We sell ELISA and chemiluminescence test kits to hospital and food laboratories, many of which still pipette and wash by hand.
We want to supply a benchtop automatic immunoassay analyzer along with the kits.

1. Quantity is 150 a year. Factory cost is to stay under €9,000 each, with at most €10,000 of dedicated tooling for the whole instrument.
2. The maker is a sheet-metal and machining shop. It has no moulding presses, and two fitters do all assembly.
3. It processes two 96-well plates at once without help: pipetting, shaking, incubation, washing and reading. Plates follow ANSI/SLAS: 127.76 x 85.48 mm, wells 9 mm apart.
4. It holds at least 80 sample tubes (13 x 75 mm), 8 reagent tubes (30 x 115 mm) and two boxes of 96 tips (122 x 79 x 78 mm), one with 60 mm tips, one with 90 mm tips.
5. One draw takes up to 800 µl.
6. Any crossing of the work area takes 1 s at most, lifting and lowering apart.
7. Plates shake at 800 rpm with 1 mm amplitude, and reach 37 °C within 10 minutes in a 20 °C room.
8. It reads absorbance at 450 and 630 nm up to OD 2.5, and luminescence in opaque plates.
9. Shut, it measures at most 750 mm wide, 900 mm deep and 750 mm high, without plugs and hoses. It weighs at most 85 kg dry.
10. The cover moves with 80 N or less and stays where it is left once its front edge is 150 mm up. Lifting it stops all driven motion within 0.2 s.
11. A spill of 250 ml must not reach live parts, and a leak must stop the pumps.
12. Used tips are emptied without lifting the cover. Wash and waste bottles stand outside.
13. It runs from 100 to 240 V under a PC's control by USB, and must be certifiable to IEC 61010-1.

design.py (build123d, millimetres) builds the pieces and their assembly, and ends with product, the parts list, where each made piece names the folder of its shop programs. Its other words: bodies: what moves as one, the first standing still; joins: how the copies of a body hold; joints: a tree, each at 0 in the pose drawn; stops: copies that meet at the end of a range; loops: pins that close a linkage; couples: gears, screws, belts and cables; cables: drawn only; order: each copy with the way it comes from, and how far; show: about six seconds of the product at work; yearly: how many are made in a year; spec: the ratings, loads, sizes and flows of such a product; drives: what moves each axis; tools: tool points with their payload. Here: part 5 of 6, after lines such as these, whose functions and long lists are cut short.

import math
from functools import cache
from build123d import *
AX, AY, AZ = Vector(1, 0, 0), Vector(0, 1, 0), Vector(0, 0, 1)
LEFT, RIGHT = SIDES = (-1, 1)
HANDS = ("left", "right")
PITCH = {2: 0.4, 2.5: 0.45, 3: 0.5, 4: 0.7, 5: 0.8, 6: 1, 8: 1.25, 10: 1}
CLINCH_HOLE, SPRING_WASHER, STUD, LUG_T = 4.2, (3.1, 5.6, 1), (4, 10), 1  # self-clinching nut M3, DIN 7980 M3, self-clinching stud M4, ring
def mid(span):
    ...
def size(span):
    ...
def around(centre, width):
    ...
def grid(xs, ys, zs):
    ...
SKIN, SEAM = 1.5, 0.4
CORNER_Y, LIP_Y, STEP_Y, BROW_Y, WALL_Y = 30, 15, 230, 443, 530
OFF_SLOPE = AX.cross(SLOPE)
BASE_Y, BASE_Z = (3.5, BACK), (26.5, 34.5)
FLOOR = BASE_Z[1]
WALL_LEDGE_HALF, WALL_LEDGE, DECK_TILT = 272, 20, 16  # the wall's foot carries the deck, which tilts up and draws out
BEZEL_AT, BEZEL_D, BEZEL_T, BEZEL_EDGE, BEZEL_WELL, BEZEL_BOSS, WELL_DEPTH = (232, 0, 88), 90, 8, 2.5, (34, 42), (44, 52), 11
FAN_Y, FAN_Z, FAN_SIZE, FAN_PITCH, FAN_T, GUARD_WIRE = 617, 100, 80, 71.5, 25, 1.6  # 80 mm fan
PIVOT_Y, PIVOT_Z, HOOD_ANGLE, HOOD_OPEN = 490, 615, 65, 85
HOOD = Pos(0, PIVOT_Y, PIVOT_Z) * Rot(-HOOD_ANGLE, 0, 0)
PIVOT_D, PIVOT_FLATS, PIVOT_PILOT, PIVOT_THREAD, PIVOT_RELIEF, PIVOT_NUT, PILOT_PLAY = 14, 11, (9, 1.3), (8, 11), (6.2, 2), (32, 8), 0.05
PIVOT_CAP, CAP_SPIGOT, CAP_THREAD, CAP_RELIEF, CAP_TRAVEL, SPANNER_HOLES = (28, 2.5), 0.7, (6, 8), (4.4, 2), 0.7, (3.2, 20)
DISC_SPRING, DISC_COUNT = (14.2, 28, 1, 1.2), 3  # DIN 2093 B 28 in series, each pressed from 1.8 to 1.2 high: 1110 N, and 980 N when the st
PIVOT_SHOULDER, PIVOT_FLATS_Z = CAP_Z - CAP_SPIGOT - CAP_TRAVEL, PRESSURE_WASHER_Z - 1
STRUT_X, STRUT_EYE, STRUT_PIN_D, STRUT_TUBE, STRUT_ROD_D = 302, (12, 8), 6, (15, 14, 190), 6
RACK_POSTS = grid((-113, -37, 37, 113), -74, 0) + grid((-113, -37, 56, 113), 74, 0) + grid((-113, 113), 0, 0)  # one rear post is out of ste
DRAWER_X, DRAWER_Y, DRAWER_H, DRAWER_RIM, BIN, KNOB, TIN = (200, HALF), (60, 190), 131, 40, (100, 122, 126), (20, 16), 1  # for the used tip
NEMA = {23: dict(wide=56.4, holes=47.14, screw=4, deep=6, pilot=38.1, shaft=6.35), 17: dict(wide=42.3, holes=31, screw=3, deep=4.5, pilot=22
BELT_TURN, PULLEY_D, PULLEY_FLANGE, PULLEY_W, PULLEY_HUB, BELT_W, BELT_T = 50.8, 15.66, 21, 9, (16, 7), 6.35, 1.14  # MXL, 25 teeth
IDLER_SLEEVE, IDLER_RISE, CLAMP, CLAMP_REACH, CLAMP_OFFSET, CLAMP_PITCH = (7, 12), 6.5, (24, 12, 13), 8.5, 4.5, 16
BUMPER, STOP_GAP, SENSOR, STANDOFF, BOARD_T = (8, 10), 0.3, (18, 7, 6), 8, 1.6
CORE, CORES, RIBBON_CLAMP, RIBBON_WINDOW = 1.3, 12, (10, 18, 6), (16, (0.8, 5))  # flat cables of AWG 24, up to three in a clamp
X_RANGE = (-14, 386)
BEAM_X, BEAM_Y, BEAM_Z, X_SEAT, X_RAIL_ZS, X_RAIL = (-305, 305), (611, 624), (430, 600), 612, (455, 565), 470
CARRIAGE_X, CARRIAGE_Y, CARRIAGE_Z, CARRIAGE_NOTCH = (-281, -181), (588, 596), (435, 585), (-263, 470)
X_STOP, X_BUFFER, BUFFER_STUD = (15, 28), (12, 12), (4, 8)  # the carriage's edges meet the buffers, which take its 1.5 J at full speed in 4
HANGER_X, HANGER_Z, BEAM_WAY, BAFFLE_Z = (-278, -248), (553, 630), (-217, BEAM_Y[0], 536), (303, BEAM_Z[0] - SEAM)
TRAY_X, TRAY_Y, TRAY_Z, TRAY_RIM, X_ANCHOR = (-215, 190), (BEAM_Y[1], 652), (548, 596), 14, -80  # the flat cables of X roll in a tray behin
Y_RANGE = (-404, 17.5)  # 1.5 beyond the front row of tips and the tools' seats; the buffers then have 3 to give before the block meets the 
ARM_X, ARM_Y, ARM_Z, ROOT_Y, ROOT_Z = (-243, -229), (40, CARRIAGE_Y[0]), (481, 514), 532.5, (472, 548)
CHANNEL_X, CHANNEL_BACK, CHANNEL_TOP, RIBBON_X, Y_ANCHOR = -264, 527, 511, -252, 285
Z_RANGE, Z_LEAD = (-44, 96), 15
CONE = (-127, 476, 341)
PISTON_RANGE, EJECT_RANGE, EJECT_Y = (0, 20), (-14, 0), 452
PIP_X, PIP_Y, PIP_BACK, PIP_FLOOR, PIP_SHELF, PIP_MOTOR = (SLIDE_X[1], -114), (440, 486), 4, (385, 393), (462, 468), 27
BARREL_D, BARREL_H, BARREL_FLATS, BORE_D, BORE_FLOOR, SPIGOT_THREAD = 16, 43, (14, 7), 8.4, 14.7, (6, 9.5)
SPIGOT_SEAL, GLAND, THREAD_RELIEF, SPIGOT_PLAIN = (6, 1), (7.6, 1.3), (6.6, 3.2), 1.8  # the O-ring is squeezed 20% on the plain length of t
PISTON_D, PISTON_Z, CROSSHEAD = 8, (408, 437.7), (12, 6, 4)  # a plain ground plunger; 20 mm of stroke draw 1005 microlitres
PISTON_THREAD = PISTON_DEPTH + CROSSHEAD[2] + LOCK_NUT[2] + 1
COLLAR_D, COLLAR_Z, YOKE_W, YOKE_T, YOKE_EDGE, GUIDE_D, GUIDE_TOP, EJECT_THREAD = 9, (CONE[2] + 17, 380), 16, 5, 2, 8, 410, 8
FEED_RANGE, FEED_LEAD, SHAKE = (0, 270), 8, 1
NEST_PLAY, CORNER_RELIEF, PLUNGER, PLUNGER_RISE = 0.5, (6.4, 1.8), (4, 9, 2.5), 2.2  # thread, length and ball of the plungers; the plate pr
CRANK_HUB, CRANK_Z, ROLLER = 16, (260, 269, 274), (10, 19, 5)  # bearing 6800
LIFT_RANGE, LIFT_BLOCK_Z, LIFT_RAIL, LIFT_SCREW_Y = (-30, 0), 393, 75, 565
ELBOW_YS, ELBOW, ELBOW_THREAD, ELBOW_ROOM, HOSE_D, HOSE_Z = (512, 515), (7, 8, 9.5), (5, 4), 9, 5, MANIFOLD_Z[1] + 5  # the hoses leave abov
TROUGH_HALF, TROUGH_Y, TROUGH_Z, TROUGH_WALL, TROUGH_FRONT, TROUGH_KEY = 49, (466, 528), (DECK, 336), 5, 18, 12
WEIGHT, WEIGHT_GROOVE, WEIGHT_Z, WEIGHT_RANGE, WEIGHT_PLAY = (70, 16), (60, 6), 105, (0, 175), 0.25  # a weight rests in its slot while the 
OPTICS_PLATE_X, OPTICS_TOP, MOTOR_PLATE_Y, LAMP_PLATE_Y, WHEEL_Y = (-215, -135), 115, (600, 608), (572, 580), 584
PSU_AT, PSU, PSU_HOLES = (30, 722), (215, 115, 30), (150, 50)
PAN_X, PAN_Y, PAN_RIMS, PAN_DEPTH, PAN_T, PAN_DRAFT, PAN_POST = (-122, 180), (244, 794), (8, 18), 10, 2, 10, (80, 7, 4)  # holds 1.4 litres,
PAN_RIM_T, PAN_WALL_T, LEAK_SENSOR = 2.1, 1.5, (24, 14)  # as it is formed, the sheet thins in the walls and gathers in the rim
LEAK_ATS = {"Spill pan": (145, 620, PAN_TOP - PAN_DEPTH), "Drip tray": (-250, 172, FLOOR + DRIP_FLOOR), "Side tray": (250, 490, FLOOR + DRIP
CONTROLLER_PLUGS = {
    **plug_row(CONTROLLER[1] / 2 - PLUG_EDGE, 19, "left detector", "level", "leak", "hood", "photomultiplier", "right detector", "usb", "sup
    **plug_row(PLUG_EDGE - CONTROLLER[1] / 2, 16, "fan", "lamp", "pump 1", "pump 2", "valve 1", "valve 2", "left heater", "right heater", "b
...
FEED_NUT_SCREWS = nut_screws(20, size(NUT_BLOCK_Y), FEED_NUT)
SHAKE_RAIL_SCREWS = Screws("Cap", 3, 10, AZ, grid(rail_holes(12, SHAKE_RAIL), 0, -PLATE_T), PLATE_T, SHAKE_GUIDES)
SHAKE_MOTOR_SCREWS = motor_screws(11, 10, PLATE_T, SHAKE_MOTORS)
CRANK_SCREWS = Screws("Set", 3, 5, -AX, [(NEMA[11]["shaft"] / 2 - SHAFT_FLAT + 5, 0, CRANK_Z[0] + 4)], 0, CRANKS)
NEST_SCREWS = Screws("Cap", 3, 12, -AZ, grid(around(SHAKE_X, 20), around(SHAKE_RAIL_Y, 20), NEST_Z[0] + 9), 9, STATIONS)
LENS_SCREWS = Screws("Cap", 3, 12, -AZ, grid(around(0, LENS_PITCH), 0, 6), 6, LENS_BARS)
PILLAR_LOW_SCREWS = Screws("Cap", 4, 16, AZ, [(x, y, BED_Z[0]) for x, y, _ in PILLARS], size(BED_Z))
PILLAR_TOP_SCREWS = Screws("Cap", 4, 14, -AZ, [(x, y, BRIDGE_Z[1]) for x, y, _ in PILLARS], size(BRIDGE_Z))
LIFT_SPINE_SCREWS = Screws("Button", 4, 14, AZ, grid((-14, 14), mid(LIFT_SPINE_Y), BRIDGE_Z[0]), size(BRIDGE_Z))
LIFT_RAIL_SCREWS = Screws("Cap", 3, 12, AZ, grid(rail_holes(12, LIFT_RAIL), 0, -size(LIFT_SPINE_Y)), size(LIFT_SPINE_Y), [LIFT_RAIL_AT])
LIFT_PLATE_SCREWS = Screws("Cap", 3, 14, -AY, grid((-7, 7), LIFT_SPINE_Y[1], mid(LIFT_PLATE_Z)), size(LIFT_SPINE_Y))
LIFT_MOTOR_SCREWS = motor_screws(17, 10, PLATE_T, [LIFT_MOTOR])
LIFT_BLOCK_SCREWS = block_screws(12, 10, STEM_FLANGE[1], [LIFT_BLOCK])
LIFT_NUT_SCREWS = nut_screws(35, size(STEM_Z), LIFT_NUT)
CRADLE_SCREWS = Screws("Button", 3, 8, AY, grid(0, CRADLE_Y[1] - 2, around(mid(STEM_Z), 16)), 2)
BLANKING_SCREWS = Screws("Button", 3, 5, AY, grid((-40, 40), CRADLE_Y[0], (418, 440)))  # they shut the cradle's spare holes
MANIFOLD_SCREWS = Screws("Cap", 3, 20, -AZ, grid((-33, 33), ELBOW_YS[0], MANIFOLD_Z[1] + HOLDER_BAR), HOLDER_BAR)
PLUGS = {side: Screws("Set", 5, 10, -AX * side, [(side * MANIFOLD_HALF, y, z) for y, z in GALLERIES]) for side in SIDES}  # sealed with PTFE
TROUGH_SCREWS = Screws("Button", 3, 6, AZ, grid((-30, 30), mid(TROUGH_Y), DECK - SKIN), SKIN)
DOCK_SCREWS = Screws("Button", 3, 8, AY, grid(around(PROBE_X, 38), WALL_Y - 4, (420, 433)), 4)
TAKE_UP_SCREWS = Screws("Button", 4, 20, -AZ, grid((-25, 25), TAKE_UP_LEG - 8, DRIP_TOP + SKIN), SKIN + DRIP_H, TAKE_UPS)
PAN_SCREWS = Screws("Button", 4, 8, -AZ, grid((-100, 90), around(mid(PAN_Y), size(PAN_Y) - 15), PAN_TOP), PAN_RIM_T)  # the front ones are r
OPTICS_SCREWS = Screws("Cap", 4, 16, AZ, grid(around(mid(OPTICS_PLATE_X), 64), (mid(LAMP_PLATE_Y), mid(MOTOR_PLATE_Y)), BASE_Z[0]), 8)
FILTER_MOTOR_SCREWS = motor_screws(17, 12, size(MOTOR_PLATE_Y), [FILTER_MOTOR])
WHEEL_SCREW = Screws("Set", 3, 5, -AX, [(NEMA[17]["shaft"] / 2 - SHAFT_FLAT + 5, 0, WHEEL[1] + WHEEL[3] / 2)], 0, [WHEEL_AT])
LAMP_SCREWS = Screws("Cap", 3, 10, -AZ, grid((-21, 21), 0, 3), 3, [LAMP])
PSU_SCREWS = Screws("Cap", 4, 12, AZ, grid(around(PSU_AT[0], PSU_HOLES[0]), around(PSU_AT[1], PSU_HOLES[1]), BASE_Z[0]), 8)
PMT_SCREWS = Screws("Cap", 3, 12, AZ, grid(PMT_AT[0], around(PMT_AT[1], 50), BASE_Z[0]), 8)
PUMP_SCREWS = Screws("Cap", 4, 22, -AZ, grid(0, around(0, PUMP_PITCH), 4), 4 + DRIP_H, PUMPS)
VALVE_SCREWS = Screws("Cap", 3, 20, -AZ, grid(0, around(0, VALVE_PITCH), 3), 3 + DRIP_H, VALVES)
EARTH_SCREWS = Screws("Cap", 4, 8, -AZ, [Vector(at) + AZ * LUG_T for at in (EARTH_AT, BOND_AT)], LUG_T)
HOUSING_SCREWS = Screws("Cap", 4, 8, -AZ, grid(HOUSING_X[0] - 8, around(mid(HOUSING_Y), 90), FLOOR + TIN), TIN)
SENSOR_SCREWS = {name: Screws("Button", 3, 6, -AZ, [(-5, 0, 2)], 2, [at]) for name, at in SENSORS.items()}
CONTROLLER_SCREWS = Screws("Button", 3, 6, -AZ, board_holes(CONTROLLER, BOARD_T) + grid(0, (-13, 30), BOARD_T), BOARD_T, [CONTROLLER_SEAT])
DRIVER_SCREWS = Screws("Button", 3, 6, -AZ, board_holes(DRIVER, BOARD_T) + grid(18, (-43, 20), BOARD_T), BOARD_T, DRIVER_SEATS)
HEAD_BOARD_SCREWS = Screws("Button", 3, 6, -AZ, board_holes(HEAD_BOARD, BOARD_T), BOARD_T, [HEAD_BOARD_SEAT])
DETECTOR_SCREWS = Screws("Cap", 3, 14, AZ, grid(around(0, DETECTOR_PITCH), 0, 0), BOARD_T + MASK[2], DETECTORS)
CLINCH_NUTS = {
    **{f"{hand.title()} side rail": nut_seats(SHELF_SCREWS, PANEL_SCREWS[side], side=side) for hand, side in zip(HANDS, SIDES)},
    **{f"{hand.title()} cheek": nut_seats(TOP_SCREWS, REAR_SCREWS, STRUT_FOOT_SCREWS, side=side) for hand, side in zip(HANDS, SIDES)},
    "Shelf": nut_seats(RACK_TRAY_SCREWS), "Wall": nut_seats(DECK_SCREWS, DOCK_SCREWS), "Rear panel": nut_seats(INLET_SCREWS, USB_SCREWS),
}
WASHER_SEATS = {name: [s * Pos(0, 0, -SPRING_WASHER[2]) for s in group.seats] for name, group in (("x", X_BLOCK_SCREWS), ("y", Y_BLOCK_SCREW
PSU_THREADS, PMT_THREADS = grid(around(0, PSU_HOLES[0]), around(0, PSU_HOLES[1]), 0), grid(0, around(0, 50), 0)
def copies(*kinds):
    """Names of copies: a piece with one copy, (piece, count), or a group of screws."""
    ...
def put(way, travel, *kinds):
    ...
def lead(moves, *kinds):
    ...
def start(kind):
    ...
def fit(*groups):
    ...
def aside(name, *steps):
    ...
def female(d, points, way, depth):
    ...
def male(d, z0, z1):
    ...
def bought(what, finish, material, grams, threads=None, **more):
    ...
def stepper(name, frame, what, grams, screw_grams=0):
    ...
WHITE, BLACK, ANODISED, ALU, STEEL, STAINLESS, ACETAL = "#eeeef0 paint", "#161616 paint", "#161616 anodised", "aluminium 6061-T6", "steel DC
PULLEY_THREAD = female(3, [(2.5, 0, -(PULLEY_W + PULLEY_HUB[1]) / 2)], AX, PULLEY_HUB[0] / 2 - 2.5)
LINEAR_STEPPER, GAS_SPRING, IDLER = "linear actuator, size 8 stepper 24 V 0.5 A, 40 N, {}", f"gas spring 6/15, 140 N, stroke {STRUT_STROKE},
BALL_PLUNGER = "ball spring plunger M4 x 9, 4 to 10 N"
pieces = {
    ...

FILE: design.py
    **stepper("Feed", 17, "stepper motor NEMA 17, 0.42 N m, 1.5 A, with lead screw Tr8x8 x 300 and nut", 280, 100),
    **stepper("Lift", 17, "stepper motor NEMA 17, 0.28 N m, 1.3 A, with lead screw Tr8x8 x 60 and nut", 220, 20),
    **stepper("Shaker", 11, "stepper motor NEMA 11, 0.06 N m, 0.7 A", 110),
    **stepper("Filter", 17, "stepper motor NEMA 17, 0.28 N m, 1.3 A", 220),
    "Piston motor": bought(LINEAR_STEPPER.format("20 mm"), "#202020 paint", "electrical steel M400-50A", 55),
    "Piston rod": bought(LINEAR_STEPPER.format("20 mm"), "stainless steel", STAINLESS, 5, male(3, 0, -PISTON_THREAD)),
    "Ejector motor": bought(LINEAR_STEPPER.format("14 mm"), "#202020 paint", "electrical steel M400-50A", 55),
    "Ejector rod": bought(LINEAR_STEPPER.format("14 mm"), "stainless steel", STAINLESS, 8, male(3, 0, -EJECT_THREAD)),
    "X pulley": bought("pulley MXL 25 teeth, bore 6.35", "aluminium", ALU, 8, PULLEY_THREAD),
    "Y pulley": bought("pulley MXL 25 teeth, bore 5", "aluminium", ALU, 8, PULLEY_THREAD),
    "X belt": bought("timing belt MXL 6.35 wide, 531 teeth, steel cords", "#5a3a26 rubber", "polyurethane rubber", 9),
    "Y belt": bought("timing belt MXL 6.35 wide, 527 teeth, steel cords", "#5a3a26 rubber", "polyurethane rubber", 9),
    "Idler sleeve": bought(IDLER, "steel", "bearing steel 100Cr6", 3),
    "Idler wheel": bought(IDLER, "aluminium", ALU, 5),
    "Belt clamp": bought("toothed belt clamp MXL", BLACK, ALU, 8, female(3, grid(around(0, CLAMP_PITCH), CLAMP_OFFSET, 0), AZ, 8)),
    "Z bearing inner": {"bought": "BEARING 685"}, "Z bearing outer": {"bought": "BEARING 685"},
    "Roller inner": {"bought": "BEARING 6800"}, "Roller outer": {"bought": "BEARING 6800"},
    "Dowel": {"bought": "ISO2338 3x10"}, "Hood switch nut": {"bought": "ISO4035 M6"}, "Hood magnet": {"bought": "MAGNET 10x5"}, "Drawer magnet": {"bought": "MAGNET 10x5"},
    "Port nut": {"bought": "ISO4035 M10x1"}, "Piston nut": {"bought": "ISO4035 M3"}, "Earth nut": {"bought": "ISO4032 M4"}, "Clinch nut": {"bought": "CLINCH M3"},
    "Earth stud": {"bought": "STUD M4x10", "finish": WHITE},  # coated with its panel; its thread and the seat of the lug are masked
    "Spring washer": bought("spring washer DIN 7980 M3", "stainless steel", "stainless steel 304", 0.13),
    "Piston seal": {"bought": "ORING 8x1.5", "material": "rubber FKM"}, "Spigot seal": {"bought": "ORING 6x1", "material": "rubber FKM"}, "Tip seal": {"bought": "ORING 3.5x1", "material": "rubber FKM"},
    "Foot": bought("rubber foot 40 with M8 stud", "black rubber", "rubber NR", 45, male(8, 0, size(BASE_Z))),
    "Bumper": bought("rubber bumper 8 x 10 with M3 stud", "black rubber", "rubber NR", 1, male(3, 0, -5)),
    **{f"{axis} buffer": bought("polyurethane buffer 12 x 12 with M4 stud, 90 Shore A", "black rubber", "polyurethane rubber", 3, male(BUFFER_STUD[0], 0, -BUFFER_STUD[1])) for axis in "XY"},
    "Hood buffer": bought("self-adhesive rubber buffer 8 x 3", "black rubber", "rubber NR", 0.2),
    "Cable bush": bought("cable bush for a 10 mm hole", "black plastic", "PA6", 0.35),
    "Small bush": bought("cable bush for a 6 mm hole", "black plastic", "PA6", 0.11),
    "Friction washer": bought("friction washer 14 x 28 x 2, resin-bonded lining", "#242424 plastic", "phenolic laminate", 1.3),
    "Disc spring": bought("disc spring DIN 2093 B 28 x 14.2 x 1, free height 1.8", "blackened steel", "spring steel", 3.6),
    "Glazing strip": bought("self-adhesive rubber strip 7 x 1.5", "black rubber", "rubber EPDM", 7.5),
    "Ribbon clamp": bought("self-adhesive flat cable clamp, 16 wide", "black plastic", "PA6", 0.5),
    "Plunger": bought(BALL_PLUNGER, "stainless steel", STAINLESS, 0.6, male(PLUNGER[0], 0, -PLUNGER[1])), "Plunger ball": bought(BALL_PLUNGER, "stainless steel", STAINLESS, 0.06),
    "Knob": bought("knob 20 with M4 insert", "black plastic", "PA6", 3, female(4, [(0, 0, 0)], AZ, KNOB[1] - 7)),
    "Strut tube": bought(GAS_SPRING, BLACK, "mild steel S235", 95), "Strut rod": bought(GAS_SPRING, "chrome", "steel C45", 45),
    "Strut pin": bought("shoulder screw 6 x 8, thread M5 x 5", "stainless steel", "stainless steel 304", 5, male(5, 0, -5)),
    "Weight pin": bought("shoulder screw 6 x 8, thread M5 x 5", "stainless steel", "stainless steel 304", 5, male(5, 0, -5)),
    "Handle": bought("recessed pull handle 120 x 70, snap-in", "#2a2a2a plastic", "ABS", 75, inside="aluminium"),
    "Coupling": bought("panel quick coupling 1/8 in, M10x1", "chrome", "brass CW617N", 16, male(10, 0, -9)),
    "Level socket": bought("round socket for the tanks' float switches, 4 poles, M10x1", "chrome", "brass CW617N", 16, male(10, 0, -9)),
    "Hose barb": bought("adjustable elbow barb for 3 mm tube, M5, with seal and clip", "stainless steel", "stainless steel 316", 2.5, male(ELBOW_THREAD[0], 0, -ELBOW_THREAD[1])),
    "Dispense needle": bought("stainless cannula, gauge 19 x 16", "stainless steel", "stainless steel 316", 0.06),
    "Suction needle": bought("stainless cannula, gauge 17 x 26", "stainless steel", "stainless steel 316", 0.18),
    "Mains switch": bought("rocker switch, two poles, 250 V 16 A, snap-in, splash-proof", "black plastic", "PA6 V0", 12),
    "Mains inlet": bought("mains inlet IEC C14 250 V 6 A with fuses and filter", "black plastic", "PA6 V0", 70),
    "USB socket": bought("panel socket USB B", "black plastic", "PA6 V0", 12),
    "Fan": bought("fan 80 x 25, 24 V 2 W, with M4 threads", "black plastic", "PBT-GF30", 85, female(4, square(FAN_PITCH), -AZ, FAN_T)),
    "Fan guard": bought("wire fan guard 80", "chrome", "mild steel S235", 18),
    "Hood switch": bought("Hall switch M6, 24 V 0.1 A, PNP, 10 mT at its face", "stainless steel", STAINLESS, 5, male(6, 0, -26)),
    "Home sensor": bought("reflective optical sensor 5 V, range 1 to 10 mm", "black plastic", "PC", 2),
    "Leak sensor": bought("self-adhesive optical leak sensor 24 V, NPN, on when wet", "grey plastic", "PC", 6),
    "Pressure sensor": bought("pressure sensor 7 kPa, 5 V, M3 stem with thread sealant", "black plastic", "PPS-GF40", 2, male(3, 0, -4.5)),
    "Power supply": bought("enclosed power supply 100-240 V to 24 V 14.6 A, 350 W, with overload protection and terminal cover", "aluminium", "aluminium 5052-H32", 760, female(4, PSU_THREADS, AZ, 6)),
    "Earth lug": bought("toothed ring terminal M4, protective earth", "brass", "brass C260", 0.4),
    "Standoff": bought("hexagon standoff M3 x 8, male and female", "brass", "brass C360", 1.5, male(3, 0, -5.5) + female(3, [(0, 0, STANDOFF)], -AZ, 6)),
    "Home flag": bought("hexagon standoff M3 x 30, male and female", "brass", "brass C360", 6.5, male(3, 0, -5.5)),
    "Pan post": bought("hexagon standoff M4 x 80, male and female", "aluminium", ALU, 9, male(4, 0, -6.5) + female(4, [(0, 0, PAN_POST[0])], -AZ, 8)),
    "Pump": bought("diaphragm liquid pump 24 V 12 W", "grey plastic", "PP", 230),
    "Suction pump": bought("diaphragm pump for air and liquid 24 V 24 W, 12 l/min", "grey plastic", "PP", 380),  # 7 dry needles of 8 still leave 5 kPa, and a well needs 0.3
    "Valve": bought("solenoid valve 2/2, normally shut, 24 V 3 W", "grey plastic", "PPS-GF40", 60),
    "Heater": bought("heater foil 24 V 30 W with thermistor and thermal fuse", "#c8701e rubber", "silicone", 10),
    "Lamp": bought("halogen lamp 24 V 20 W in finned housing with condenser lens", BLACK, ALU, 70),
    "Filter": bought("interference filter 12.5, 450 or 630 nm", "clear", "glass", 1),
    "Neutral filter": bought("neutral density glass 12.5 x 1, OD 0.5", "clear", "glass", 0.3),
    "Collecting lens": bought("moulded aspheric lens 7.2, focal length 5.5", "clear", "glass", 0.25),

    "Fibre ferrule": bought("common end of a four-arm fibre light guide, M10x1", "stainless steel", STAINLESS, 20, male(10, 0, -size(MOTOR_PLATE_Y))),
    "Lens bar": bought("fibre line head with 8 lenses at 9 mm, beams of 3 mm focused to 1.5 at 34 mm", BLACK, ALU, 50),
    "Probe": bought("right-angle light guide probe 6 mm in steel sheath, with a bend-tolerant fibre bundle for a radius of 5 mm", "stainless steel", "stainless steel 304", 12),
    "Probe seal": bought("silicone sleeve 6 x 8.6", "black rubber", "silicone", 0.2),  # luminescence is read in opaque plates, with the hood shut
    "Photomultiplier": bought("photon counting head 5 V, pulses of 2.2 V and 10 ns into 50 ohm, in light-tight case with shutter", BLACK, ALU, 220, female(3, PMT_THREADS, AZ, 6)),
    "Tip bin": bought("sharps container 1.8 l", "white plastic", "PP", 110),
    "Microplate": bought("microplate, 96 clear wells in a white frame", "white plastic", "PS", 60, prop=True, inside="#9a9a9e plastic"),
    "Sample tube": bought("sample tube 13 x 75", "clear", "PS", 2.8, prop=True),
    "Reagent tube": bought("reagent tube 50 ml, 30 x 115", "clear", "PP", 11, prop=True),
    "Tip box": bought("tip box for 96 tips", "#1c1c1c plastic", "PP", 70, prop=True),
    "Short tips": bought("96 pipette tips 300 ul in carrier plate", "#d6d6d8 plastic", "PP", 50, prop=True),
    "Long tips": bought("96 pipette tips 800 ul in carrier plate", "#d6d6d8 plastic", "PP", 80, prop=True),
}
for group in (BAR_SCREWS[LEFT], STRUT_PLATE_SCREWS[LEFT]):
    pieces[group.piece]["finish"] = "blackened steel"
pieces["Barrel"]["threads"] = female(SPIGOT_THREAD[0], [(0, 0, THREAD_RELIEF[1])], AZ, SPIGOT_THREAD[1] + 1.5 - THREAD_RELIEF[1])
pieces["Spigot"]["threads"] = male(SPIGOT_THREAD[0], PIP_FLOOR[1] + SPIGOT_PLAIN - CONE[2], PIP_FLOOR[1] + SPIGOT_THREAD[1] - CONE[2])
pieces["Pivot nut"]["threads"] = female(PIVOT_THREAD[0], [(0, 0, 0)], AZ, PIVOT_NUT[1])
pieces["Pivot pin"]["threads"] = male(PIVOT_THREAD[0], -PIVOT_PILOT[1] - PIVOT_RELIEF[1], -PIVOT_THREAD[1]) + female(CAP_THREAD[0], [(0, 0, PIVOT_SHOULDER)], -AZ, CAP_THREAD[1] + 2 * PITCH[CAP_THREAD[0]])
pieces["Pivot cap"]["threads"] = male(CAP_THREAD[0], -CAP_SPIGOT - CAP_RELIEF[1], -CAP_SPIGOT - CAP_THREAD[1])


def share(group, k, count=2):
    """The screws of a group that belong to the k-th of its places."""
    each = len(group.names) // count
    return group.names[k * each:(k + 1) * each]


def plunger(n):
    return [f"Plunger-{n}", f"Plunger ball-{n}"]


def numbered(piece, seats):
    """The names of a piece's copies for each key of a table of their seats."""
    numbers = iter(range(1, 1 + sum(map(len, seats.values()))))
    return {key: [f"{piece}-{next(numbers)}" for _ in places] for key, places in seats.items()}


NUT_NAMES, WASHER_NAMES = numbered("Clinch nut", CLINCH_NUTS), numbered("Spring washer", WASHER_SEATS)
DOWEL_NAMES, FAIRLEAD_NAMES = numbered("Dowel", DOWELS), numbered("Fairlead", FAIRLEADS)
CLAMP_NAMES = {holder: f"Ribbon clamp-{k + 1}" for k, holder in enumerate(RIBBON_CLAMPS)}
LEAK_NAMES = {holder: f"Leak sensor-{k + 1}" for k, holder in enumerate(LEAK_ATS)}
SENSOR_NAMES = {name: f"Home sensor-{k + 1}" for k, name in enumerate(SENSORS)}
HEAD_STANDOFFS, BASE_STANDOFFS = ([f"Standoff-{k}" for k in numbers] for numbers in (range(19, 23), range(1, 19)))
HOOD_SIDES = ("Hood side-1", "Hood side-2")
TAKE_UP_BUSHES = [[f"Cable bush-{2 * k + 3}", f"Cable bush-{2 * k + 4}"] for k in range(len(TAKE_UPS))]
bodies = {
    "frame": ["Base plate-1"],
    "x carriage": copies(("X block", 2), "X carriage", *DOWEL_NAMES["X carriage"], "Cable hanger", "Belt clamp-1", "Arm", "Cable channel", "Idler block", "Idler cap", "Idler sleeve-2", "Y motor plate", "Y rail", "Y stator", "Y belt", SENSOR_NAMES["y"], SENSOR_SCREWS["y"])
    + copies(CLAMP_NAMES["Cable hanger"], CLAMP_NAMES["Cable channel"], *WASHER_NAMES["x"], X_BLOCK_SCREWS, X_CLAMP_SCREWS, HANGER_SCREWS, ROOT_SCREWS, Y_RAIL_SCREWS, Y_PLATE_SCREWS, Y_MOTOR_SCREWS, IDLER_BLOCK_SCREWS, IDLER_CAP_SCREWS, Y_IDLER_SCREW, CHANNEL_SCREWS),
    "x rotor": copies("X rotor", "X pulley", X_SET_SCREW),
    "x idler": ["Idler wheel-1"],
    "y rotor": copies("Y rotor", "Y pulley", Y_SET_SCREW),
    "y idler": ["Idler wheel-2"],
    "head": copies("Y block", "Saddle", "Belt clamp-2", "Spine", "Z motor plate", "Head foot", "Head cover", "Head back", "Head board", "Z rail", "Z stator", "Z bearing outer", SENSOR_NAMES["z"], *HEAD_STANDOFFS)
    + copies("Home flag", ("Y buffer", 2), *DOWEL_NAMES["Spine"], CLAMP_NAMES["Saddle"], CLAMP_NAMES["Head back"], *WASHER_NAMES["y"], Y_BLOCK_SCREWS, Y_CLAMP_SCREWS, SPINE_SCREWS, CHEEK_SCREW)
    + copies(Z_RAIL_SCREWS, Z_PLATE_SCREWS, Z_FOOT_SCREWS, Z_MOTOR_SCREWS, COVER_SCREWS, HEAD_BACK_SCREWS, HEAD_BOARD_SCREWS, SENSOR_SCREWS["z"]),
    "z rotor": copies("Z screw", "Z bearing inner"),
    "pipettor": copies("Z block", "Z slide", "Z nut", "Pipettor body", "Pipettor cover", "Small bush", "Barrel", "Spigot", "Spigot seal", "Tip seal", "Piston seal", "Piston bush", "Pressure sensor", "Piston motor", "Ejector motor")
    + copies(CLAMP_NAMES["Pipettor cover"], Z_BLOCK_SCREWS, Z_NUT_SCREWS, PIP_SCREWS, PIP_MOTOR_SCREWS, PIP_COVER_SCREWS, PIP_FRONT_SCREW),
    "piston": copies("Piston", "Crosshead", "Piston nut", "Piston rod"),
    "ejector": copies("Ejector", "Ejector rod"),
    "shuttle": copies(("Feed block", 2), "Shuttle", "Nut block", "Feed nut", ("Shaker rail", 2), ("Shaker stator", 2), FEED_BLOCK_SCREWS, NUT_BLOCK_SCREWS, FEED_NUT_SCREWS, SHAKE_RAIL_SCREWS, SHAKE_MOTOR_SCREWS)
    + copies("Feed hanger", CLAMP_NAMES["Feed hanger"], FEED_HANGER_SCREWS, *WASHER_NAMES["feed"], ("Cable bush", 2), *(SENSOR_NAMES[hand] for hand in HANDS), *(SENSOR_SCREWS[hand] for hand in HANDS)),
    "feed rotor": ["Feed screw-1"],
    "washer": copies("Lift block", "Lift nut", "Lift slide", "Cradle", *DOWEL_NAMES["Cradle"], *FAIRLEAD_NAMES["Cradle"], "Wash holder", "Manifold", ("Dispense needle", 8), ("Suction needle", 8), ("Hose barb", 2))
    + copies(LIFT_BLOCK_SCREWS, LIFT_NUT_SCREWS, CRADLE_SCREWS, BLANKING_SCREWS, MANIFOLD_SCREWS, *PLUGS.values()),
    "lift rotor": ["Lift screw-1"],
    "filter wheel": copies("Filter rotor", "Filter wheel", ("Filter", 2), "Neutral filter", WHEEL_SCREW),
    "hood": copies(*HOOD_SIDES, "Sill bar", "Brow bar", "Rear bar", "Front pane", "Top pane", ("Handle", 2), ("Hood buffer", 2), ("Hood magnet", 2), ("Strut plate", 2), ("Strut cap", 2), "Strut pin-3", "Strut pin-4")
    + copies(("Glazing strip", 4), *BAR_SCREWS.values(), *STRUT_PLATE_SCREWS.values(), SILL_SCREWS, BROW_SCREWS, ROOF_SCREWS, SPARE_SCREWS),
    "drawer": copies("Bin drawer", "Knob", "Tip bin", KNOB_SCREW),
    **{f"take-up {n}": [f"Take-up weight-{n}", f"Weight pin-{n}"] for n in (1, 2, 3)},
}


def slide(name, on, moves, at, axis, span, **more):
    return {"name": name, "type": "slide", "on": on, "moves": moves, "at": list(at), "axis": list(axis), "range": list(span), **more}


def hinge(name, on, at, axis=None, **more):
    return {"name": name, "type": "hinge", "on": on, "moves": name, "at": list(at.position), "axis": list(axis or at.z_axis.direction), **more}


# The lowest part of z serves the racks on the shelf; over the deck the controller limits it.
# Piston and ejector find home against their end stops.
joints = [
    slide("x", "frame", "x carriage", X_BLOCKS[0].position, AX, X_RANGE),
    slide("y", "x carriage", "head", Y_BLOCK.position, AY, Y_RANGE),
    slide("z", "head", "pipettor", Z_BLOCK.position, AZ, Z_RANGE),
    slide("piston", "pipettor", "piston", (*CONE[:2], PISTON_Z[0]), AZ, PISTON_RANGE),
    slide("ejector", "pipettor", "ejector", (*CONE[:2], COLLAR_Z[1]), AZ, EJECT_RANGE),
    slide("plate feed", "frame", "shuttle", FEED_BLOCKS[0].position, AY, FEED_RANGE),
    slide("wash lift", "frame", "washer", LIFT_BLOCK.position, AZ, LIFT_RANGE),
    hinge("x rotor", "frame", X_PULLEY), hinge("x idler", "frame", X_IDLER, AY),
    hinge("y rotor", "x carriage", Y_PULLEY), hinge("y idler", "x carriage", Y_IDLER),
    hinge("z rotor", "head", Z_MOTOR), hinge("feed rotor", "frame", FEED_MOTOR), hinge("lift rotor", "frame", LIFT_MOTOR),
    hinge("filter wheel", "frame", WHEEL_AT),
    # The gas springs' stroke ends the hood's travel. With them, the pivots' friction of 14 N m holds it from 12 degrees up; below that it sinks on to its buffers. A hand moves it with 66 N at most.
    hinge("hood", "frame", HOOD, -AX, range=[-HOOD_ANGLE, HOOD_OPEN - HOOD_ANGLE], holds_by=["Friction washer-1", "Hood side-1"]),
    slide("drawer", "frame", "drawer", (mid(DRAWER_X), mid(DRAWER_Y), FLOOR), AX, (0, size(DRAWER_X)), comes_out=True, holds_by=["Drawer magnet-1", "Bin drawer-1"]),
    *(slide(f"take-up {k + 1}", "frame", f"take-up {k + 1}", at.position, AZ, WEIGHT_RANGE, holds_by="load") for k, at in enumerate(WEIGHTS)),
]
loops = []
for k, hand in enumerate(HANDS):
    n = k + 1
    bodies[f"{hand} nest"] = [f"Nest-{n}", f"Heater-{n}", f"Microplate-{n}", f"Shaker block-{n}", *plunger(2 * n - 1), *plunger(2 * n), *share(NEST_SCREWS, k)]
    bodies[f"{hand} shaker"] = [f"Shaker rotor-{n}", f"Eccentric-{n}", f"Roller inner-{n}", *share(CRANK_SCREWS, k)]
    bodies[f"{hand} roller"], bodies[f"{hand} strut"], bodies[f"{hand} strut rod"] = [f"Roller outer-{n}"], [f"Strut tube-{n}"], [f"Strut rod-{n}"]
    joints += [
        slide(f"{hand} nest", "shuttle", f"{hand} nest", SHAKE_GUIDES[k].position, AY, (-SHAKE, SHAKE)),
        hinge(f"{hand} shaker", "shuttle", SHAKE_MOTORS[k]),
        hinge(f"{hand} roller", f"{hand} shaker", ROLLERS[k]),
        hinge(f"{hand} strut", "frame", STRUTS[k], -AX),
        slide(f"{hand} strut rod", f"{hand} strut", f"{hand} strut rod", STRUTS[k].position, STRUT_WAY, (STRUT_SHUT - STRUT_DRAWN, STRUT_OPEN - STRUT_DRAWN)),
    ]
    loops += [
        {"between": [f"{hand} nest", f"{hand} roller"], "type": "slot", "along": list(AX), "at": list(ROLLERS[k].position + AZ * ROLLER[2] / 2), "axis": list(AZ)},
        {"between": [f"{hand} strut rod", "hood"], "at": list(strut_top(HOOD_ANGLE) + AX * SIDES[k] * STRUT_X), "axis": list(AX)},
    ]

couples = [
    {"follows": "x rotor", "drive": "x", "ratio": 360 / BELT_TURN, "between": ["X pulley-1", "Belt clamp-1"], "belt": "X belt-1"},
    {"follows": "x idler", "drive": "x rotor", "between": ["Idler wheel-1", "X pulley-1"], "belt": "X belt-1"},
    {"follows": "y rotor", "drive": "y", "ratio": 360 / BELT_TURN, "between": ["Y pulley-1", "Belt clamp-2"], "belt": "Y belt-1"},
    {"follows": "y idler", "drive": "y rotor", "between": ["Idler wheel-2", "Y pulley-1"], "belt": "Y belt-1"},
    {"follows": "z rotor", "drive": "z", "ratio": 360 / Z_LEAD, "between": ["Z screw-1", "Z nut-1"], "unit": True},
    {"follows": "feed rotor", "drive": "plate feed", "ratio": 360 / FEED_LEAD, "between": ["Feed screw-1", "Feed nut-1"], "unit": True},
    {"follows": "lift rotor", "drive": "wash lift", "ratio": -360 / FEED_LEAD, "between": ["Lift screw-1", "Lift nut-1"], "unit": True},
]

# Forces: running torque, about 0.6 of the holding torque, over the pulley's radius or through the screw's lead and efficiency.
# At full speed the back voltage is 20 V on X, 17 on Y and 16 on Z, and 24 V still give 37, 20 and 34 N: twice what each axis takes.
drives = [
    {"joint": "x", "by": ["X stator-1", "X rotor-1"], "rated": 45, "peak": 70, "speed": 914},  # what the belt's 12 teeth in mesh bear; 3.7 kg at 3 m/s2 take 17 N with friction
    {"joint": "y", "by": ["Y stator-1", "Y rotor-1"], "rated": 32, "peak": 50, "speed": 914},
    {"joint": "z", "by": ["Z stator-1", "Z screw-1"], "rated": 44, "peak": 75, "speed": 394},  # without power, detent and nut hold 0.039 N m against 0.012 from pipettor and payload
    {"joint": "piston", "by": ["Piston motor-1", "Piston rod-1"], "rated": 30, "peak": 40, "speed": 10},
    {"joint": "ejector", "by": ["Ejector motor-1", "Ejector rod-1"], "rated": 30, "peak": 40, "speed": 10},
    {"joint": "plate feed", "by": ["Feed stator-1", "Feed screw-1"], "rated": 90, "peak": 150, "speed": 100},
    {"joint": "wash lift", "by": ["Lift stator-1", "Lift screw-1"], "rated": 60, "peak": 100, "speed": 20},
    {"joint": "filter wheel", "by": ["Filter stator-1", "Filter rotor-1"], "rated": 0.17, "peak": 0.28, "speed": 360},
    *({"joint": f"{hand} shaker", "by": [f"Shaker stator-{k + 1}", f"Shaker rotor-{k + 1}"], "rated": 0.036, "peak": 0.06, "speed": 4800} for k, hand in enumerate(HANDS)),
]

joins = [
    ["Blank-1", "Front panel-1", "glue"], ["Mains switch-1", "Bezel-1", "snap"], ["Hood magnet-1", "Sill bar-1", "glue"], ["Hood magnet-2", "Sill bar-1", "glue"],
    ["Z bearing outer-1", "Head foot-1", "press"], ["Probe-1", "Probe holder-1", "glue"],
    ["Z bearing inner-1", "Z screw-1", "glue"],  # a slip fit with retaining compound, so that no pressing force passes through the motor
    ["Wash holder-1", "Cradle-1", "rests"], ["Probe holder-1", "Probe dock-1", "rests"], ["Trough-1", "Trough holder-1", "rests"],
    *([nut, f"{sheet}-1", "press"] for sheet, names in NUT_NAMES.items() for nut in names),
    *([f"Earth stud-{k + 1}", f"{sheet}-1", "press"] for k, sheet in enumerate(EARTH_STUDS)),
    ["Short tips-1", "Tip box-1", "rests"], ["Long tips-1", "Tip box-2", "rests"],
    ["Cable bush-1", "Shuttle-1", "press"], ["Cable bush-2", "Shuttle-1", "press"], ["Small bush-1", "Pipettor cover-1", "press"], ["Piston bush-1", "Barrel-1", "press"],
    *([bush, f"Take-up plate-{k + 1}", "press"] for k, bushes in enumerate(TAKE_UP_BUSHES) for bush in bushes),
    ["Tip bin-1", "Bin drawer-1", "rests"], ["Rack floor-1", "Rack tray-1", "rests"],
    ["Drawer magnet-1", "Bin housing-1", "glue"], ["Probe seal-1", "Probe-1", "glue"], ["Neutral filter-1", "Filter wheel-1", "glue"],
    *([name, f"{holder}-1", "press"] for table in (DOWEL_NAMES, FAIRLEAD_NAMES) for holder, names in table.items() for name in names),
    *([name, f"{holder}-1", "glue"] for table in (CLAMP_NAMES, LEAK_NAMES) for holder, name in table.items()),
    *([lens, "Bridge-1", "glue"] for lens in copies(("Collecting lens", len(LENSES)))),
    *([tube, "Manifold-1", "glue"] for tube in copies(("Dispense needle", 8), ("Suction needle", 8))),
    *([tube, "Rack floor-1", "rests"] for tube in copies(("Sample tube", len(TUBES)))),
    *([tube, "Shelf-1", "rests"] for tube in copies(("Reagent tube", 6))),
]
for n in (1, 2):
    joins += [
        [f"Handle-{n}", HOOD_SIDES[n - 1], "snap"], [f"Hood buffer-{n}", "Sill bar-1", "glue"], [f"Filter-{n}", "Filter wheel-1", "glue"],
        [f"Roller inner-{n}", f"Eccentric-{n}", "press"], [f"Heater-{n}", f"Nest-{n}", "glue"], [f"Microplate-{n}", f"Nest-{n}", "rests"],
        [f"Tip box-{n}", "Tip tray-1", "rests"], [f"Deck strip-{n}", f"{HANDS[n - 1].title()} cheek-1", "weld"],
        [f"Glazing strip-{n}", "Front pane-1", "glue"], [f"Glazing strip-{n + 2}", "Top pane-1", "glue"],
    ]


def sensor(name):
    return put(SENSORS[name].z_axis.direction, 20, SENSOR_NAMES[name]) + fit(SENSOR_SCREWS[name])


def nuts(sheet):
    """Presses in a sheet's self-clinching nuts."""
    ways = {}
    for name, at in zip(NUT_NAMES[sheet], CLINCH_NUTS[sheet]):
        ways.setdefault(tuple(round(v, 4) + 0 for v in at.z_axis.direction), []).append(name)
    return [step for way, names in ways.items() for step in put(way, 5, *names)]


def with_nuts(sheet):
    return start(sheet) + nuts(sheet)


def clamp(holder):
    return put(RIBBON_CLAMPS[holder].z_axis.direction, 8, CLAMP_NAMES[holder])


def take_up(k):
    n = k + 1
    steps = aside(f"take-up {n}", start(f"Take-up plate-{n}"), put(AZ, 10, *TAKE_UP_BUSHES[k]), put(-AY, 20, f"Take-up weight-{n}"), put(AY, 20, f"Weight pin-{n}"))
    return steps + put(AZ, 320, f"@take-up {n}") + put(AZ, 10, *share(TAKE_UP_SCREWS, k, len(TAKE_UPS)))


def earthed(sheet):
    k, inward = list(EARTH_STUDS).index(sheet), EARTH_STUDS[sheet].z_axis.direction
    return put(-inward, 12, f"Earth stud-{k + 1}") + put(inward, 12, f"Earth lug-{k + 3}") + put(inward, 12, f"Earth nut-{k + 1}")


def on_both_sides(way, travel, *kinds, pair=0):
    """The first copy of a pair on the left, the second on the right; way -1 is from inside."""
    return [step for k, side in enumerate(SIDES) for step in put(AX * side * way, travel, *(f"{kind}-{2 * pair + k + 1}" for kind in kinds))]


HOOD_UP, HOOD_BACK = HOOD.z_axis.direction, HOOD.y_axis.direction
DECK_OUT = {"turn": {"at": [0, WALL_Y, TROUGH_Z[1]], "axis": list(AX), "angle": -DECK_TILT}, "path": [list(-AY.rotate(Axis.X, -DECK_TILT) * 350)]}
order = [
    start("Base plate"), put(-AZ, 40, ("Foot", 4)), put(AZ, 30, ("Post", len(POST_POINTS))), put(AZ, 30, ("Wall post", 2)), fit(POST_SCREWS, WALL_POST_SCREWS),
    put(AZ, 40, "Power supply"), put(AZ, 60, "Photomultiplier"), put(AZ, 10, ("Earth lug", 2)), put(AZ, 200, "Bin housing"), fit(PSU_SCREWS, PMT_SCREWS, EARTH_SCREWS, HOUSING_SCREWS), put(AX, 10, "Drawer magnet"),
    put(AZ, 20, *BASE_STANDOFFS), put(AZ, 30, "Controller board", ("Driver board", 2)), fit(CONTROLLER_SCREWS, DRIVER_SCREWS),
    put(AZ, 20, ("Pan post", 4)), put(AZ, 40, "Drip tray", "Side tray"), put(AZ, 20, LEAK_NAMES["Drip tray"], LEAK_NAMES["Side tray"]), *map(take_up, range(len(TAKE_UPS))),
    put(AZ, 80, "Pump", "Suction pump", ("Valve", 2)), fit(PUMP_SCREWS, VALVE_SCREWS),
    aside("ports", start("Port bracket"), put(-AX, 30, ("Coupling", 3), "Level socket"), put(AX, 25, ("Port nut", 4))), put(AZ, 200, "@ports"), fit(PORT_SCREWS),
    aside("wheel", start("Filter wheel"), put(-AY, 10, "Neutral filter"), put(-AY, 10, ("Filter", 2))),
    aside("filter changer", start("Filter motor plate"), put(AY, 40, "Filter stator", "Filter rotor"), fit(FILTER_MOTOR_SCREWS), put(AY, 20, "Fibre ferrule"), sensor("wheel"), put(-AY, 30, "@wheel"), fit(WHEEL_SCREW)),
    aside("lamp house", start("Lamp plate"), put(-AY, 20, "Lamp"), fit(LAMP_SCREWS)),
    put(AZ, 120, "@filter changer"), put(AZ, 120, "@lamp house"), fit(OPTICS_SCREWS),
    *(aside(f"{hand} nest", start(f"Nest-{k + 1}"), put(-AZ, 10, f"Heater-{k + 1}"), put(AX * SIDES[k], 12, *plunger(2 * k + 1)), put(AY * SIDES[k], 12, *plunger(2 * k + 2))) for k, hand in enumerate(HANDS)),
    aside(
        "shuttle", start("Shuttle"), put(-AZ, 30, "Nut block"), fit(NUT_BLOCK_SCREWS), put(-AZ, 40, ("Shaker stator", 2), ("Shaker rotor", 2)), fit(SHAKE_MOTOR_SCREWS),
        sensor("left"), sensor("right"), put(AZ, 30, ("Eccentric", 2)), fit(CRANK_SCREWS), put(AZ, 10, ("Roller inner", 2), ("Roller outer", 2)), put(AZ, 20, ("Shaker rail", 2), ("Shaker block", 2)), fit(SHAKE_RAIL_SCREWS),
        put(AZ, 20, ("Cable bush", 2)), put(AZ, 20, "@left nest"), put(AZ, 20, "@right nest"), fit(NEST_SCREWS),
    ),
    aside(
        "stage", start("Bed"), put(AZ, 20, ("Feed rail", 2), ("Feed block", 2)), fit(FEED_RAIL_SCREWS), put(AZ, 20, "Bumper-1", "Bumper-2"), sensor("feed"), put(AZ, 40, ("Lens bar", 2)), fit(LENS_SCREWS),
        put(AZ, 20, ("Pillar", 4)), fit(PILLAR_LOW_SCREWS), put(AZ, 90, "@shuttle"), put(AZ, 10, *WASHER_NAMES["feed"]), fit(FEED_BLOCK_SCREWS), put(AY, 20, "Feed motor plate"), fit(FEED_PLATE_SCREWS),
        put(AY, 320, "Feed stator", "Feed screw", "Feed nut"), fit(FEED_MOTOR_SCREWS, FEED_NUT_SCREWS),
        put(-AZ, 50, "Feed hanger"), fit(FEED_HANGER_SCREWS), clamp("Feed hanger"), put(-AZ, 40, "Feed tray"), fit(FEED_TRAY_SCREWS), clamp("Feed tray"),
    ),
    put(AZ, 450, "@stage"), fit(BED_SCREWS),
    *(aside(f"{hand} rail", with_nuts(f"{hand.title()} side rail")) for hand in HANDS), put(-AX, 70, "@left rail"), put(AX, 70, "@right rail"), fit(LEDGE_SCREWS),
    aside("front", start("Front panel"), earthed("Front panel"), put(AY, 40, "Blank"), put(-AY, 30, "Bezel"), put(AY, 40, "Switch shield"), fit(BEZEL_SCREWS), put(-AY, 50, "Mains switch")), put(-AY, 60, "@front"), fit(FRONT_SCREWS),
    aside(
        "shelf", with_nuts("Shelf"), put(AZ, 20, "Rack tray"), put(AZ, 20, "Tip tray"), put(AZ, 20, "Tip chute"), put(AZ, 20, ("Reagent foot", 3)), put(AZ, 20, ("Reagent post", 6)),
        fit(RACK_TRAY_SCREWS, TIP_TRAY_SCREWS, CHUTE_SCREWS, REAGENT_LOW_SCREWS), put(AZ, 20, "Reagent strip-2", "Reagent strip-3"), put(AZ, 10, *REAGENT_TOP_SCREWS.names[2:]), put(AZ, 30, ("Hood switch", 2)), put(-AZ, 30, ("Hood switch nut", 2)),
    ),
    put(AZ, 120, "@shelf"), fit(SHELF_SCREWS),
    aside("probe dock", start("Probe dock"), put(AZ, 15, *DOWEL_NAMES["Probe dock"]), put(-AY, 20, *FAIRLEAD_NAMES["Probe dock"])),

    aside("wall", with_nuts("Wall"), put(-AY, 20, "@probe dock"), fit(DOCK_SCREWS)), put(AZ, 350, "@wall"), fit(WALL_SCREWS),
    aside("lift motor", start("Lift motor plate"), put(-AZ, 80, "Lift stator", "Lift screw", "Lift nut"), fit(LIFT_MOTOR_SCREWS)),
    aside(
        "bridge", start("Lift spine"), put(-AY, 20, "Lift rail", "Lift block"), fit(LIFT_RAIL_SCREWS), put(-AY, 20, "Bumper-3"), sensor("lift"), put(-AY, 60, "@lift motor"), fit(LIFT_PLATE_SCREWS),
        put(AZ, 60, "Lift slide"), fit(LIFT_BLOCK_SCREWS, LIFT_NUT_SCREWS), put(-AZ, 20, "Bridge"), fit(LIFT_SPINE_SCREWS), put(AZ, 10, ("Collecting lens", len(LENSES))),
        put(AZ, 20, ("Detector mask", 2)), put(AZ, 20, ("Detector board", 2)), fit(DETECTOR_SCREWS),
    ),
    lead([AZ * 0.5, AY * 300], "@bridge"), fit(PILLAR_TOP_SCREWS),
    aside("carriage", start("X carriage"), put(-AY, 15, *DOWEL_NAMES["X carriage"])),
    aside(
        "arm", start("Arm"), put(AZ, 50, "Y rail", "Y block"), fit(Y_RAIL_SCREWS), put(AX, 20, "Idler block"), fit(IDLER_BLOCK_SCREWS),
        sensor("y"), put(AY, 20, "@carriage"), fit(ROOT_SCREWS), put(AY, 20, "Belt clamp-1"), fit(X_CLAMP_SCREWS),
    ),
    aside("y motor", start("Y motor plate"), put(-AZ, 40, "Y stator", "Y rotor"), fit(Y_MOTOR_SCREWS), put(AZ, 30, "Y pulley"), fit(Y_SET_SCREW)),
    aside(
        "gantry", start("X beam"), put(AY, 15, *DOWEL_NAMES["X beam"]), put(AY, 30, ("Upright", 2)), put(-AY, 30, "Light baffle"), fit(BEAM_SCREWS, BAFFLE_SCREWS), put(-AY, 30, ("X rail", 2), ("X block", 2)), fit(X_RAIL_SCREWS), sensor("x"),
        put(-AY, 20, ("X stop", 2)), fit(X_STOP_SCREWS), on_both_sides(-1, 10, "X buffer"),
        put(AY, 50, "X stator", "X rotor"), fit(X_MOTOR_SCREWS), put(-AY, 30, "X pulley"), fit(X_SET_SCREW), put(-AY, 30, "Idler sleeve-1", "Idler wheel-1"), fit(X_IDLER_SCREW), [{"put": ["X belt-1"], "in_place": "wound"}],
        put(-AY, 40, "@arm"), put(-AY, 10, *WASHER_NAMES["x"]), fit(X_BLOCK_SCREWS), put(AZ, 90, "Cable hanger"), fit(HANGER_SCREWS), put(AX, 70, "@y motor"), fit(Y_PLATE_SCREWS),
        put(AZ, 20, "Idler sleeve-2", "Idler wheel-2"), [{"put": ["Y belt-1"], "in_place": "wound"}], put(AZ, 20, "Idler cap"), fit(IDLER_CAP_SCREWS, Y_IDLER_SCREW),  # the cap shuts the endless belt in
        put(AY, 30, "Cable tray"), fit(TRAY_SCREWS), clamp("Cable tray"), clamp("Cable hanger"),
    ),
    put(AY, 780, "@gantry"), put(-AZ, 15, *DOWEL_NAMES["Base plate"]), fit(UPRIGHT_SCREWS), put(-AX, 60, "Cable channel"), fit(CHANNEL_SCREWS), clamp("Cable channel"),
    aside("z motor", start("Z motor plate"), put(AZ, 220, "Z stator", "Z screw", "Z nut"), fit(Z_MOTOR_SCREWS)),
    aside("head foot", start("Head foot"), put(-AZ, 15, "Z bearing inner", "Z bearing outer")),
    aside("spine", start("Spine"), put(-AX, 15, *DOWEL_NAMES["Spine"])),
    aside("piston", start("Piston"), put(AZ, 10, "Crosshead"), put(AZ, 10, "Piston nut")),
    aside("syringe", start("Barrel"), put(AZ, 10, "Piston seal"), put(AZ, 10, "Piston bush"), put(-AY, 15, "Pressure sensor"), put(AZ, 40, "@piston")),
    aside(
        "head", start("Saddle"), put(-AY, 10, "Y buffer-1"), put(AY, 10, "Y buffer-2"), put(-AZ, 20, "Belt clamp-2"), fit(Y_CLAMP_SCREWS), put(AZ, 20, *HEAD_STANDOFFS), put(AZ, 20, "Head board"), fit(HEAD_BOARD_SCREWS), clamp("Saddle"), put(AX, 20, "@spine"), fit(SPINE_SCREWS, CHEEK_SCREW),
        put(AX, 20, "Z rail", "Z block"), fit(Z_RAIL_SCREWS), sensor("z"), put(AX, 40, "Z slide"), fit(Z_BLOCK_SCREWS), put(AZ, 220, "@z motor"), fit(Z_PLATE_SCREWS, Z_NUT_SCREWS), put(-AZ, 20, "@head foot"), fit(Z_FOOT_SCREWS),
        put(AX, 20, "Pipettor body"), fit(PIP_SCREWS), put(-AZ, 70, "Spigot"), [{"put": ["Spigot seal-1", "Tip seal-1"], "in_place": "opened"}], lead([AZ * (SPIGOT_THREAD[1] + 1), AX * 40], "@syringe"), put(-AZ, 70, "Ejector"),
        put(AZ, 120, "Piston motor", "Piston rod"), put(AZ, 130, "Ejector motor", "Ejector rod"), fit(PIP_MOTOR_SCREWS), put(AX, 40, "Pipettor cover"), fit(PIP_COVER_SCREWS, PIP_FRONT_SCREW), put(AX, 10, "Small bush"), clamp("Pipettor cover"),
    ),
    put(AZ, 320, "@head"), put(AZ, 10, *WASHER_NAMES["y"]), fit(Y_BLOCK_SCREWS), lead([-AX * 5.8, -AZ * 170], "Home flag"), put(-AY, 80, "Head cover"), put(AZ, 320, "Head back"), fit(COVER_SCREWS, HEAD_BACK_SCREWS), clamp("Head back"),
    aside("cradle", start("Cradle"), put(AZ, 15, *DOWEL_NAMES["Cradle"]), put(-AY, 20, *FAIRLEAD_NAMES["Cradle"]), fit(BLANKING_SCREWS)), put(-AY, 80, "@cradle"), fit(CRADLE_SCREWS),
    aside("wash head", start("Manifold"), fit(*PLUGS.values()), put(-AZ, 30, ("Dispense needle", 8), ("Suction needle", 8)), put(AZ, 15, ("Hose barb", 2)), put(AZ, 20, "Wash holder"), fit(MANIFOLD_SCREWS)),
    lead([AZ * 5, -AY * 120], "@wash head"),
    # The probe's fibre runs up the holder's slot with it; the fairlead is then threaded over the fibre and pressed in.
    aside("probe", start("Probe holder"), put(-AZ, 30, "Probe"), put(-AZ, 10, "Probe seal"), put(AY, 20, *FAIRLEAD_NAMES["Probe holder"])), lead([AZ * 5, -AY * 120], "@probe"),
    *(
        aside(f"{hand} cheek", start(f"{hand.title()} cheek"), put(-AX * SIDES[k], 40, f"Deck strip-{k + 1}"), nuts(f"{hand.title()} cheek"), put(OFF_SLOPE, 20, f"Strut foot-{k + 1}"), put(OFF_SLOPE, 10, *share(STRUT_FOOT_SCREWS, k)))
        for k, hand in enumerate(HANDS)
    ),
    put(-AX, 70, "@left cheek"), put(AX, 70, "@right cheek"), fit(RIM_SCREWS), lead([AX * 50, AZ * 80], "Pivot nut-1"), lead([-AX * 50, AZ * 80], "Pivot nut-2"),
    aside("fan panel", start("Fan panel"), put(AX, 20, "Fan"), put(-AX, 20, "Fan guard"), fit(FAN_SCREWS)), put(-AX, 50, "@fan panel"), put(-AX, 30, "Left panel"), put(AX, 30, "Right panel"),
    fit(*PANEL_SCREWS.values(), *SKIRT_SCREWS.values()),
    # Every lead is plugged into the open boards as its unit goes in. Only now the pan slides in over them from behind; it comes out the same way for service.
    aside("pan", start("Spill pan"), put(AZ, 20, LEAK_NAMES["Spill pan"])), lead([AZ * (PAN_DEPTH + PAN_T), AY * 600], "@pan"), fit(PAN_SCREWS),
    put(AZ, 40, "Top cover"), fit(TOP_SCREWS, TOP_POST_SCREWS),
    aside("rear", with_nuts("Rear panel"), earthed("Rear panel"), put(AY, 60, "Mains inlet", "USB socket"), fit(INLET_SCREWS, USB_SCREWS)), put(AY, 60, "@rear"), fit(REAR_SCREWS, REAR_SKIRT_SCREWS),
    aside("drawer", start("Bin drawer"), put(AX, 20, "Knob"), fit(KNOB_SCREW), put(AZ, 140, "Tip bin")), put(AX, 140, "@drawer"),
    aside("front pane", start("Front pane"), put(HOOD_BACK, 10, "Glazing strip-1", "Glazing strip-2")),
    aside("top pane", start("Top pane"), put(-HOOD_UP, 10, "Glazing strip-3", "Glazing strip-4")),
    aside(
        "hood", start("Hood side"), put(AX, 20, "Sill bar", "Brow bar", "Rear bar"), fit(BAR_SCREWS[LEFT]), put(AX, 640, "@front pane"), put(AX, 640, "@top pane"), put(AX, 20, "Hood side-2"),
        fit(BAR_SCREWS[RIGHT], SILL_SCREWS, BROW_SCREWS, ROOF_SCREWS, SPARE_SCREWS), on_both_sides(1, 40, "Handle"), on_both_sides(-1, 20, "Strut plate"), on_both_sides(1, 20, "Strut cap"), fit(*STRUT_PLATE_SCREWS.values()),
        put(-HOOD_UP, 10, ("Hood buffer", 2)), put(HOOD_BACK, 10, ("Hood magnet", 2)), on_both_sides(-1, 40, "Strut tube", "Strut rod"), put(AX, 25, "Strut pin-3"), put(-AX, 25, "Strut pin-4"),
    ),
    put(AZ, 120, "@hood"), put(AY, 80, ("Friction washer", 2)), on_both_sides(1, 40, "Pivot pin"), on_both_sides(1, 10, "Friction washer", pair=1), on_both_sides(1, 10, "Pressure washer"),
    *(on_both_sides(1, 10, "Disc spring", pair=k) for k in range(DISC_COUNT)), on_both_sides(1, 15, "Pivot cap"), on_both_sides(1, 25, "Strut pin"),
    aside("deck", start("Deck"), put(AZ, 20, "Trough holder"), fit(TROUGH_SCREWS), put(AZ, 30, "Trough")), [{"put": ["@deck"], **DECK_OUT}], lead([AZ * 10, -AY * 400], DECK_SCREWS),
    put(AZ, 20, "Reagent strip-1"), put(AZ, 10, *REAGENT_TOP_SCREWS.names[:2]),
    aside("sample rack", start("Rack floor"), put(AZ, 20, ("Rack post", len(RACK_POSTS))), fit(RACK_LOW_SCREWS), put(AZ, 20, "Rack top"), fit(RACK_TOP_SCREWS)),
    lead([AZ * 10, -AY * 250], "@sample rack"), put(AZ, 80, ("Sample tube", len(TUBES))), put(AZ, 120, ("Reagent tube", 6)),
    put(AZ, 90, ("Tip box", 2)), put(AZ, 80, "Short tips", "Long tips"), lead([AZ * 130, -AY * 450], ("Microplate", 2)),
]


class Way(list):
    """The corners of a cable's way; x, y and z go on to the next one along that axis."""

    def __init__(self, *corners):
        super().__init__(Vector(c) for c in corners)

    def x(self, to):
        return Way(*self, (to, self[-1].Y, self[-1].Z))

    def y(self, to):
        return Way(*self, (self[-1].X, to, self[-1].Z))

    def z(self, to):
        return Way(*self, (self[-1].X, self[-1].Y, to))

    def then(self, other):
        return Way(*self, *other)

    def back(self):
        return Way(*self[::-1])

    def beside(self, offset):
        """The way of a neighbour that starts at that offset and keeps its distance round the corners."""
        ways, corners = [(b - a).normalized() for a, b in zip(self, self[1:])], [self[0] + offset]
        for corner, a, b in zip(self[1:], ways, ways[1:]):
            mitre = offset - a * (offset.dot(b) / (1 + a.dot(b)))
            offset = mitre - b * mitre.dot(b)
            corners.append(corner + mitre)
        return Way(*corners, self[-1] + offset)


def cable(d, finish, *runs, bend=0):
    """Each run is a way on the frame, or a body and a way on it. Corners bend at four diameters, or at bend; between runs the cable hangs free."""
    through = []
    for body, way in (("frame", run) if isinstance(run, Way) else run for run in runs):
        way = [b for a, b in zip([None, *way], way) if a is None or (b - a).length > 0.01]
        for k, (a, b) in enumerate(zip(way, way[1:])):
            along, bends = (b - a).normalized(), (k > 0, k < len(way) - 2)
            radius = min(bend or 4 * d, (b - a).length / max(1, sum(bends)))
            ends = [a + along * radius * bends[0], b - along * radius * bends[1]]
            through += [[body, list(p), list(along)] for p in ends[:1 + ((ends[1] - ends[0]).length > 0.01)]]
    return {"d": d, "finish": finish, "through": through}


def core(offset, *runs):
    """The runs of one core of a flat cable, which starts at that offset from the cable's middle."""
    corners = iter(Way(*(p for _, way in runs for p in way)).beside(offset))
    return [(body, Way(*(next(corners) for _ in way))) for body, way in runs]


def ending(runs, tail):
    """The runs, with a tail on the last."""
    return [*runs[:-1], (runs[-1][0], tail(runs[-1][1]))]


def plug(board, at):
    return Way((board * Pos(*at, BOARD_T)).position)


def controller(name):
    return plug(CONTROLLER_SEAT, CONTROLLER_PLUGS[name]).z(LOOM_Z).y(CROSS_YS[3 if CONTROLLER_PLUGS[name][1] > 0 else 2])


def driver(k, name):
    return plug(DRIVER_SEATS[k], DRIVER_PLUGS[name]).z(LOOM_Z).y(CROSS_YS[1 - k + (DRIVER_PLUGS[name][1] > 0)])


def supply(terminal):
    return Way((PSU_AT[0] + PSU[0] / 2, PSU_AT[1] + TERMINAL_PITCH * terminal, FLOOR + 14))


def rocker(x, z):
    return Way((BEZEL * Pos(5.5 * x, 5.5 * z, BEZEL_T - WELL_DEPTH - 26)).position)


def inlet(pole):
    return Way((INLET * Pos(8 * pole, 0, -45)).position)


def stud(sheet):
    return Way((EARTH_STUDS[sheet] * Pos(5, 0, SKIN + LUG_T)).position)


def leak(holder):
    return Way(Vector(LEAK_ATS[holder]) + AZ * LEAK_SENSOR[1])


def port(k):
    return Way((PORTS[k] * Pos(0, 0, -20)).position)


def pump(k, nozzle):
    return Way((PUMPS[k] * Pos(-32, 9 * nozzle, 52)).position)


def valve(k, nozzle):
    return Way((VALVES[k] * Pos(20 * nozzle, 0, 23)).position)


# The loom's lanes: across the base in front of, between and behind the boards, along it, and up beside the bed.
LOOM_Z, CROSS_YS, LANE_XS, RISER_XS, BRIDGE_LANE, PAN_SIDES, OVER_PAN = 76, (295, 416, 533, 655), (-45, 162), (-226, 214), 588, (-128, 196), 165
TERMINAL_PITCH, LOOP_Y, HALF_17 = 9.5, 234, NEMA[17]["wide"] / 2
JACKET, FLAT, HOSE, FIBRE, LIVE, NEUTRAL, EARTH, PLUS = "black rubber", "#f2f2f0 plastic", "#e4e4dc rubber", "#d87818 plastic", "#6b4226 plastic", "#1f4fa8 plastic", "#7fae1e plastic", "#c0281e plastic"
IN_CLAMP = RIBBON_WINDOW[1][0] + CORE / 2  # the height of the lowest flat cable in its clamp

# Between their clamps the loops are 350 long on X, 325 on Y, 145 on Z and 240 on the plate feed; they roll at radii of 40, 27, 17 and 27.
HANGER_RUN = Way((HANGER_X[1] + 2, mid(TRAY_Y), HANGER_Z[1] + IN_CLAMP + 2 * CORE)).x(HANGER_X[0] + 11).y(CARRIAGE_Y[0] - 9).z(BEAM_Z[1]).then([(RIBBON_X, CARRIAGE_Y[0] - 9, 570)]).z(ROOT_Z[1] + 10)
ARM_RUN = Way(*HANGER_RUN[:-1]).z(ARM_Z[0] + IN_CLAMP + CORE).y(LOOP_Y + 26).then([(RIBBON_X, LOOP_Y + y, ARM_Z[0] + z) for y, z in ((0, 22), (-2, 45), (12, 72), (40, 88), (60, 91))])
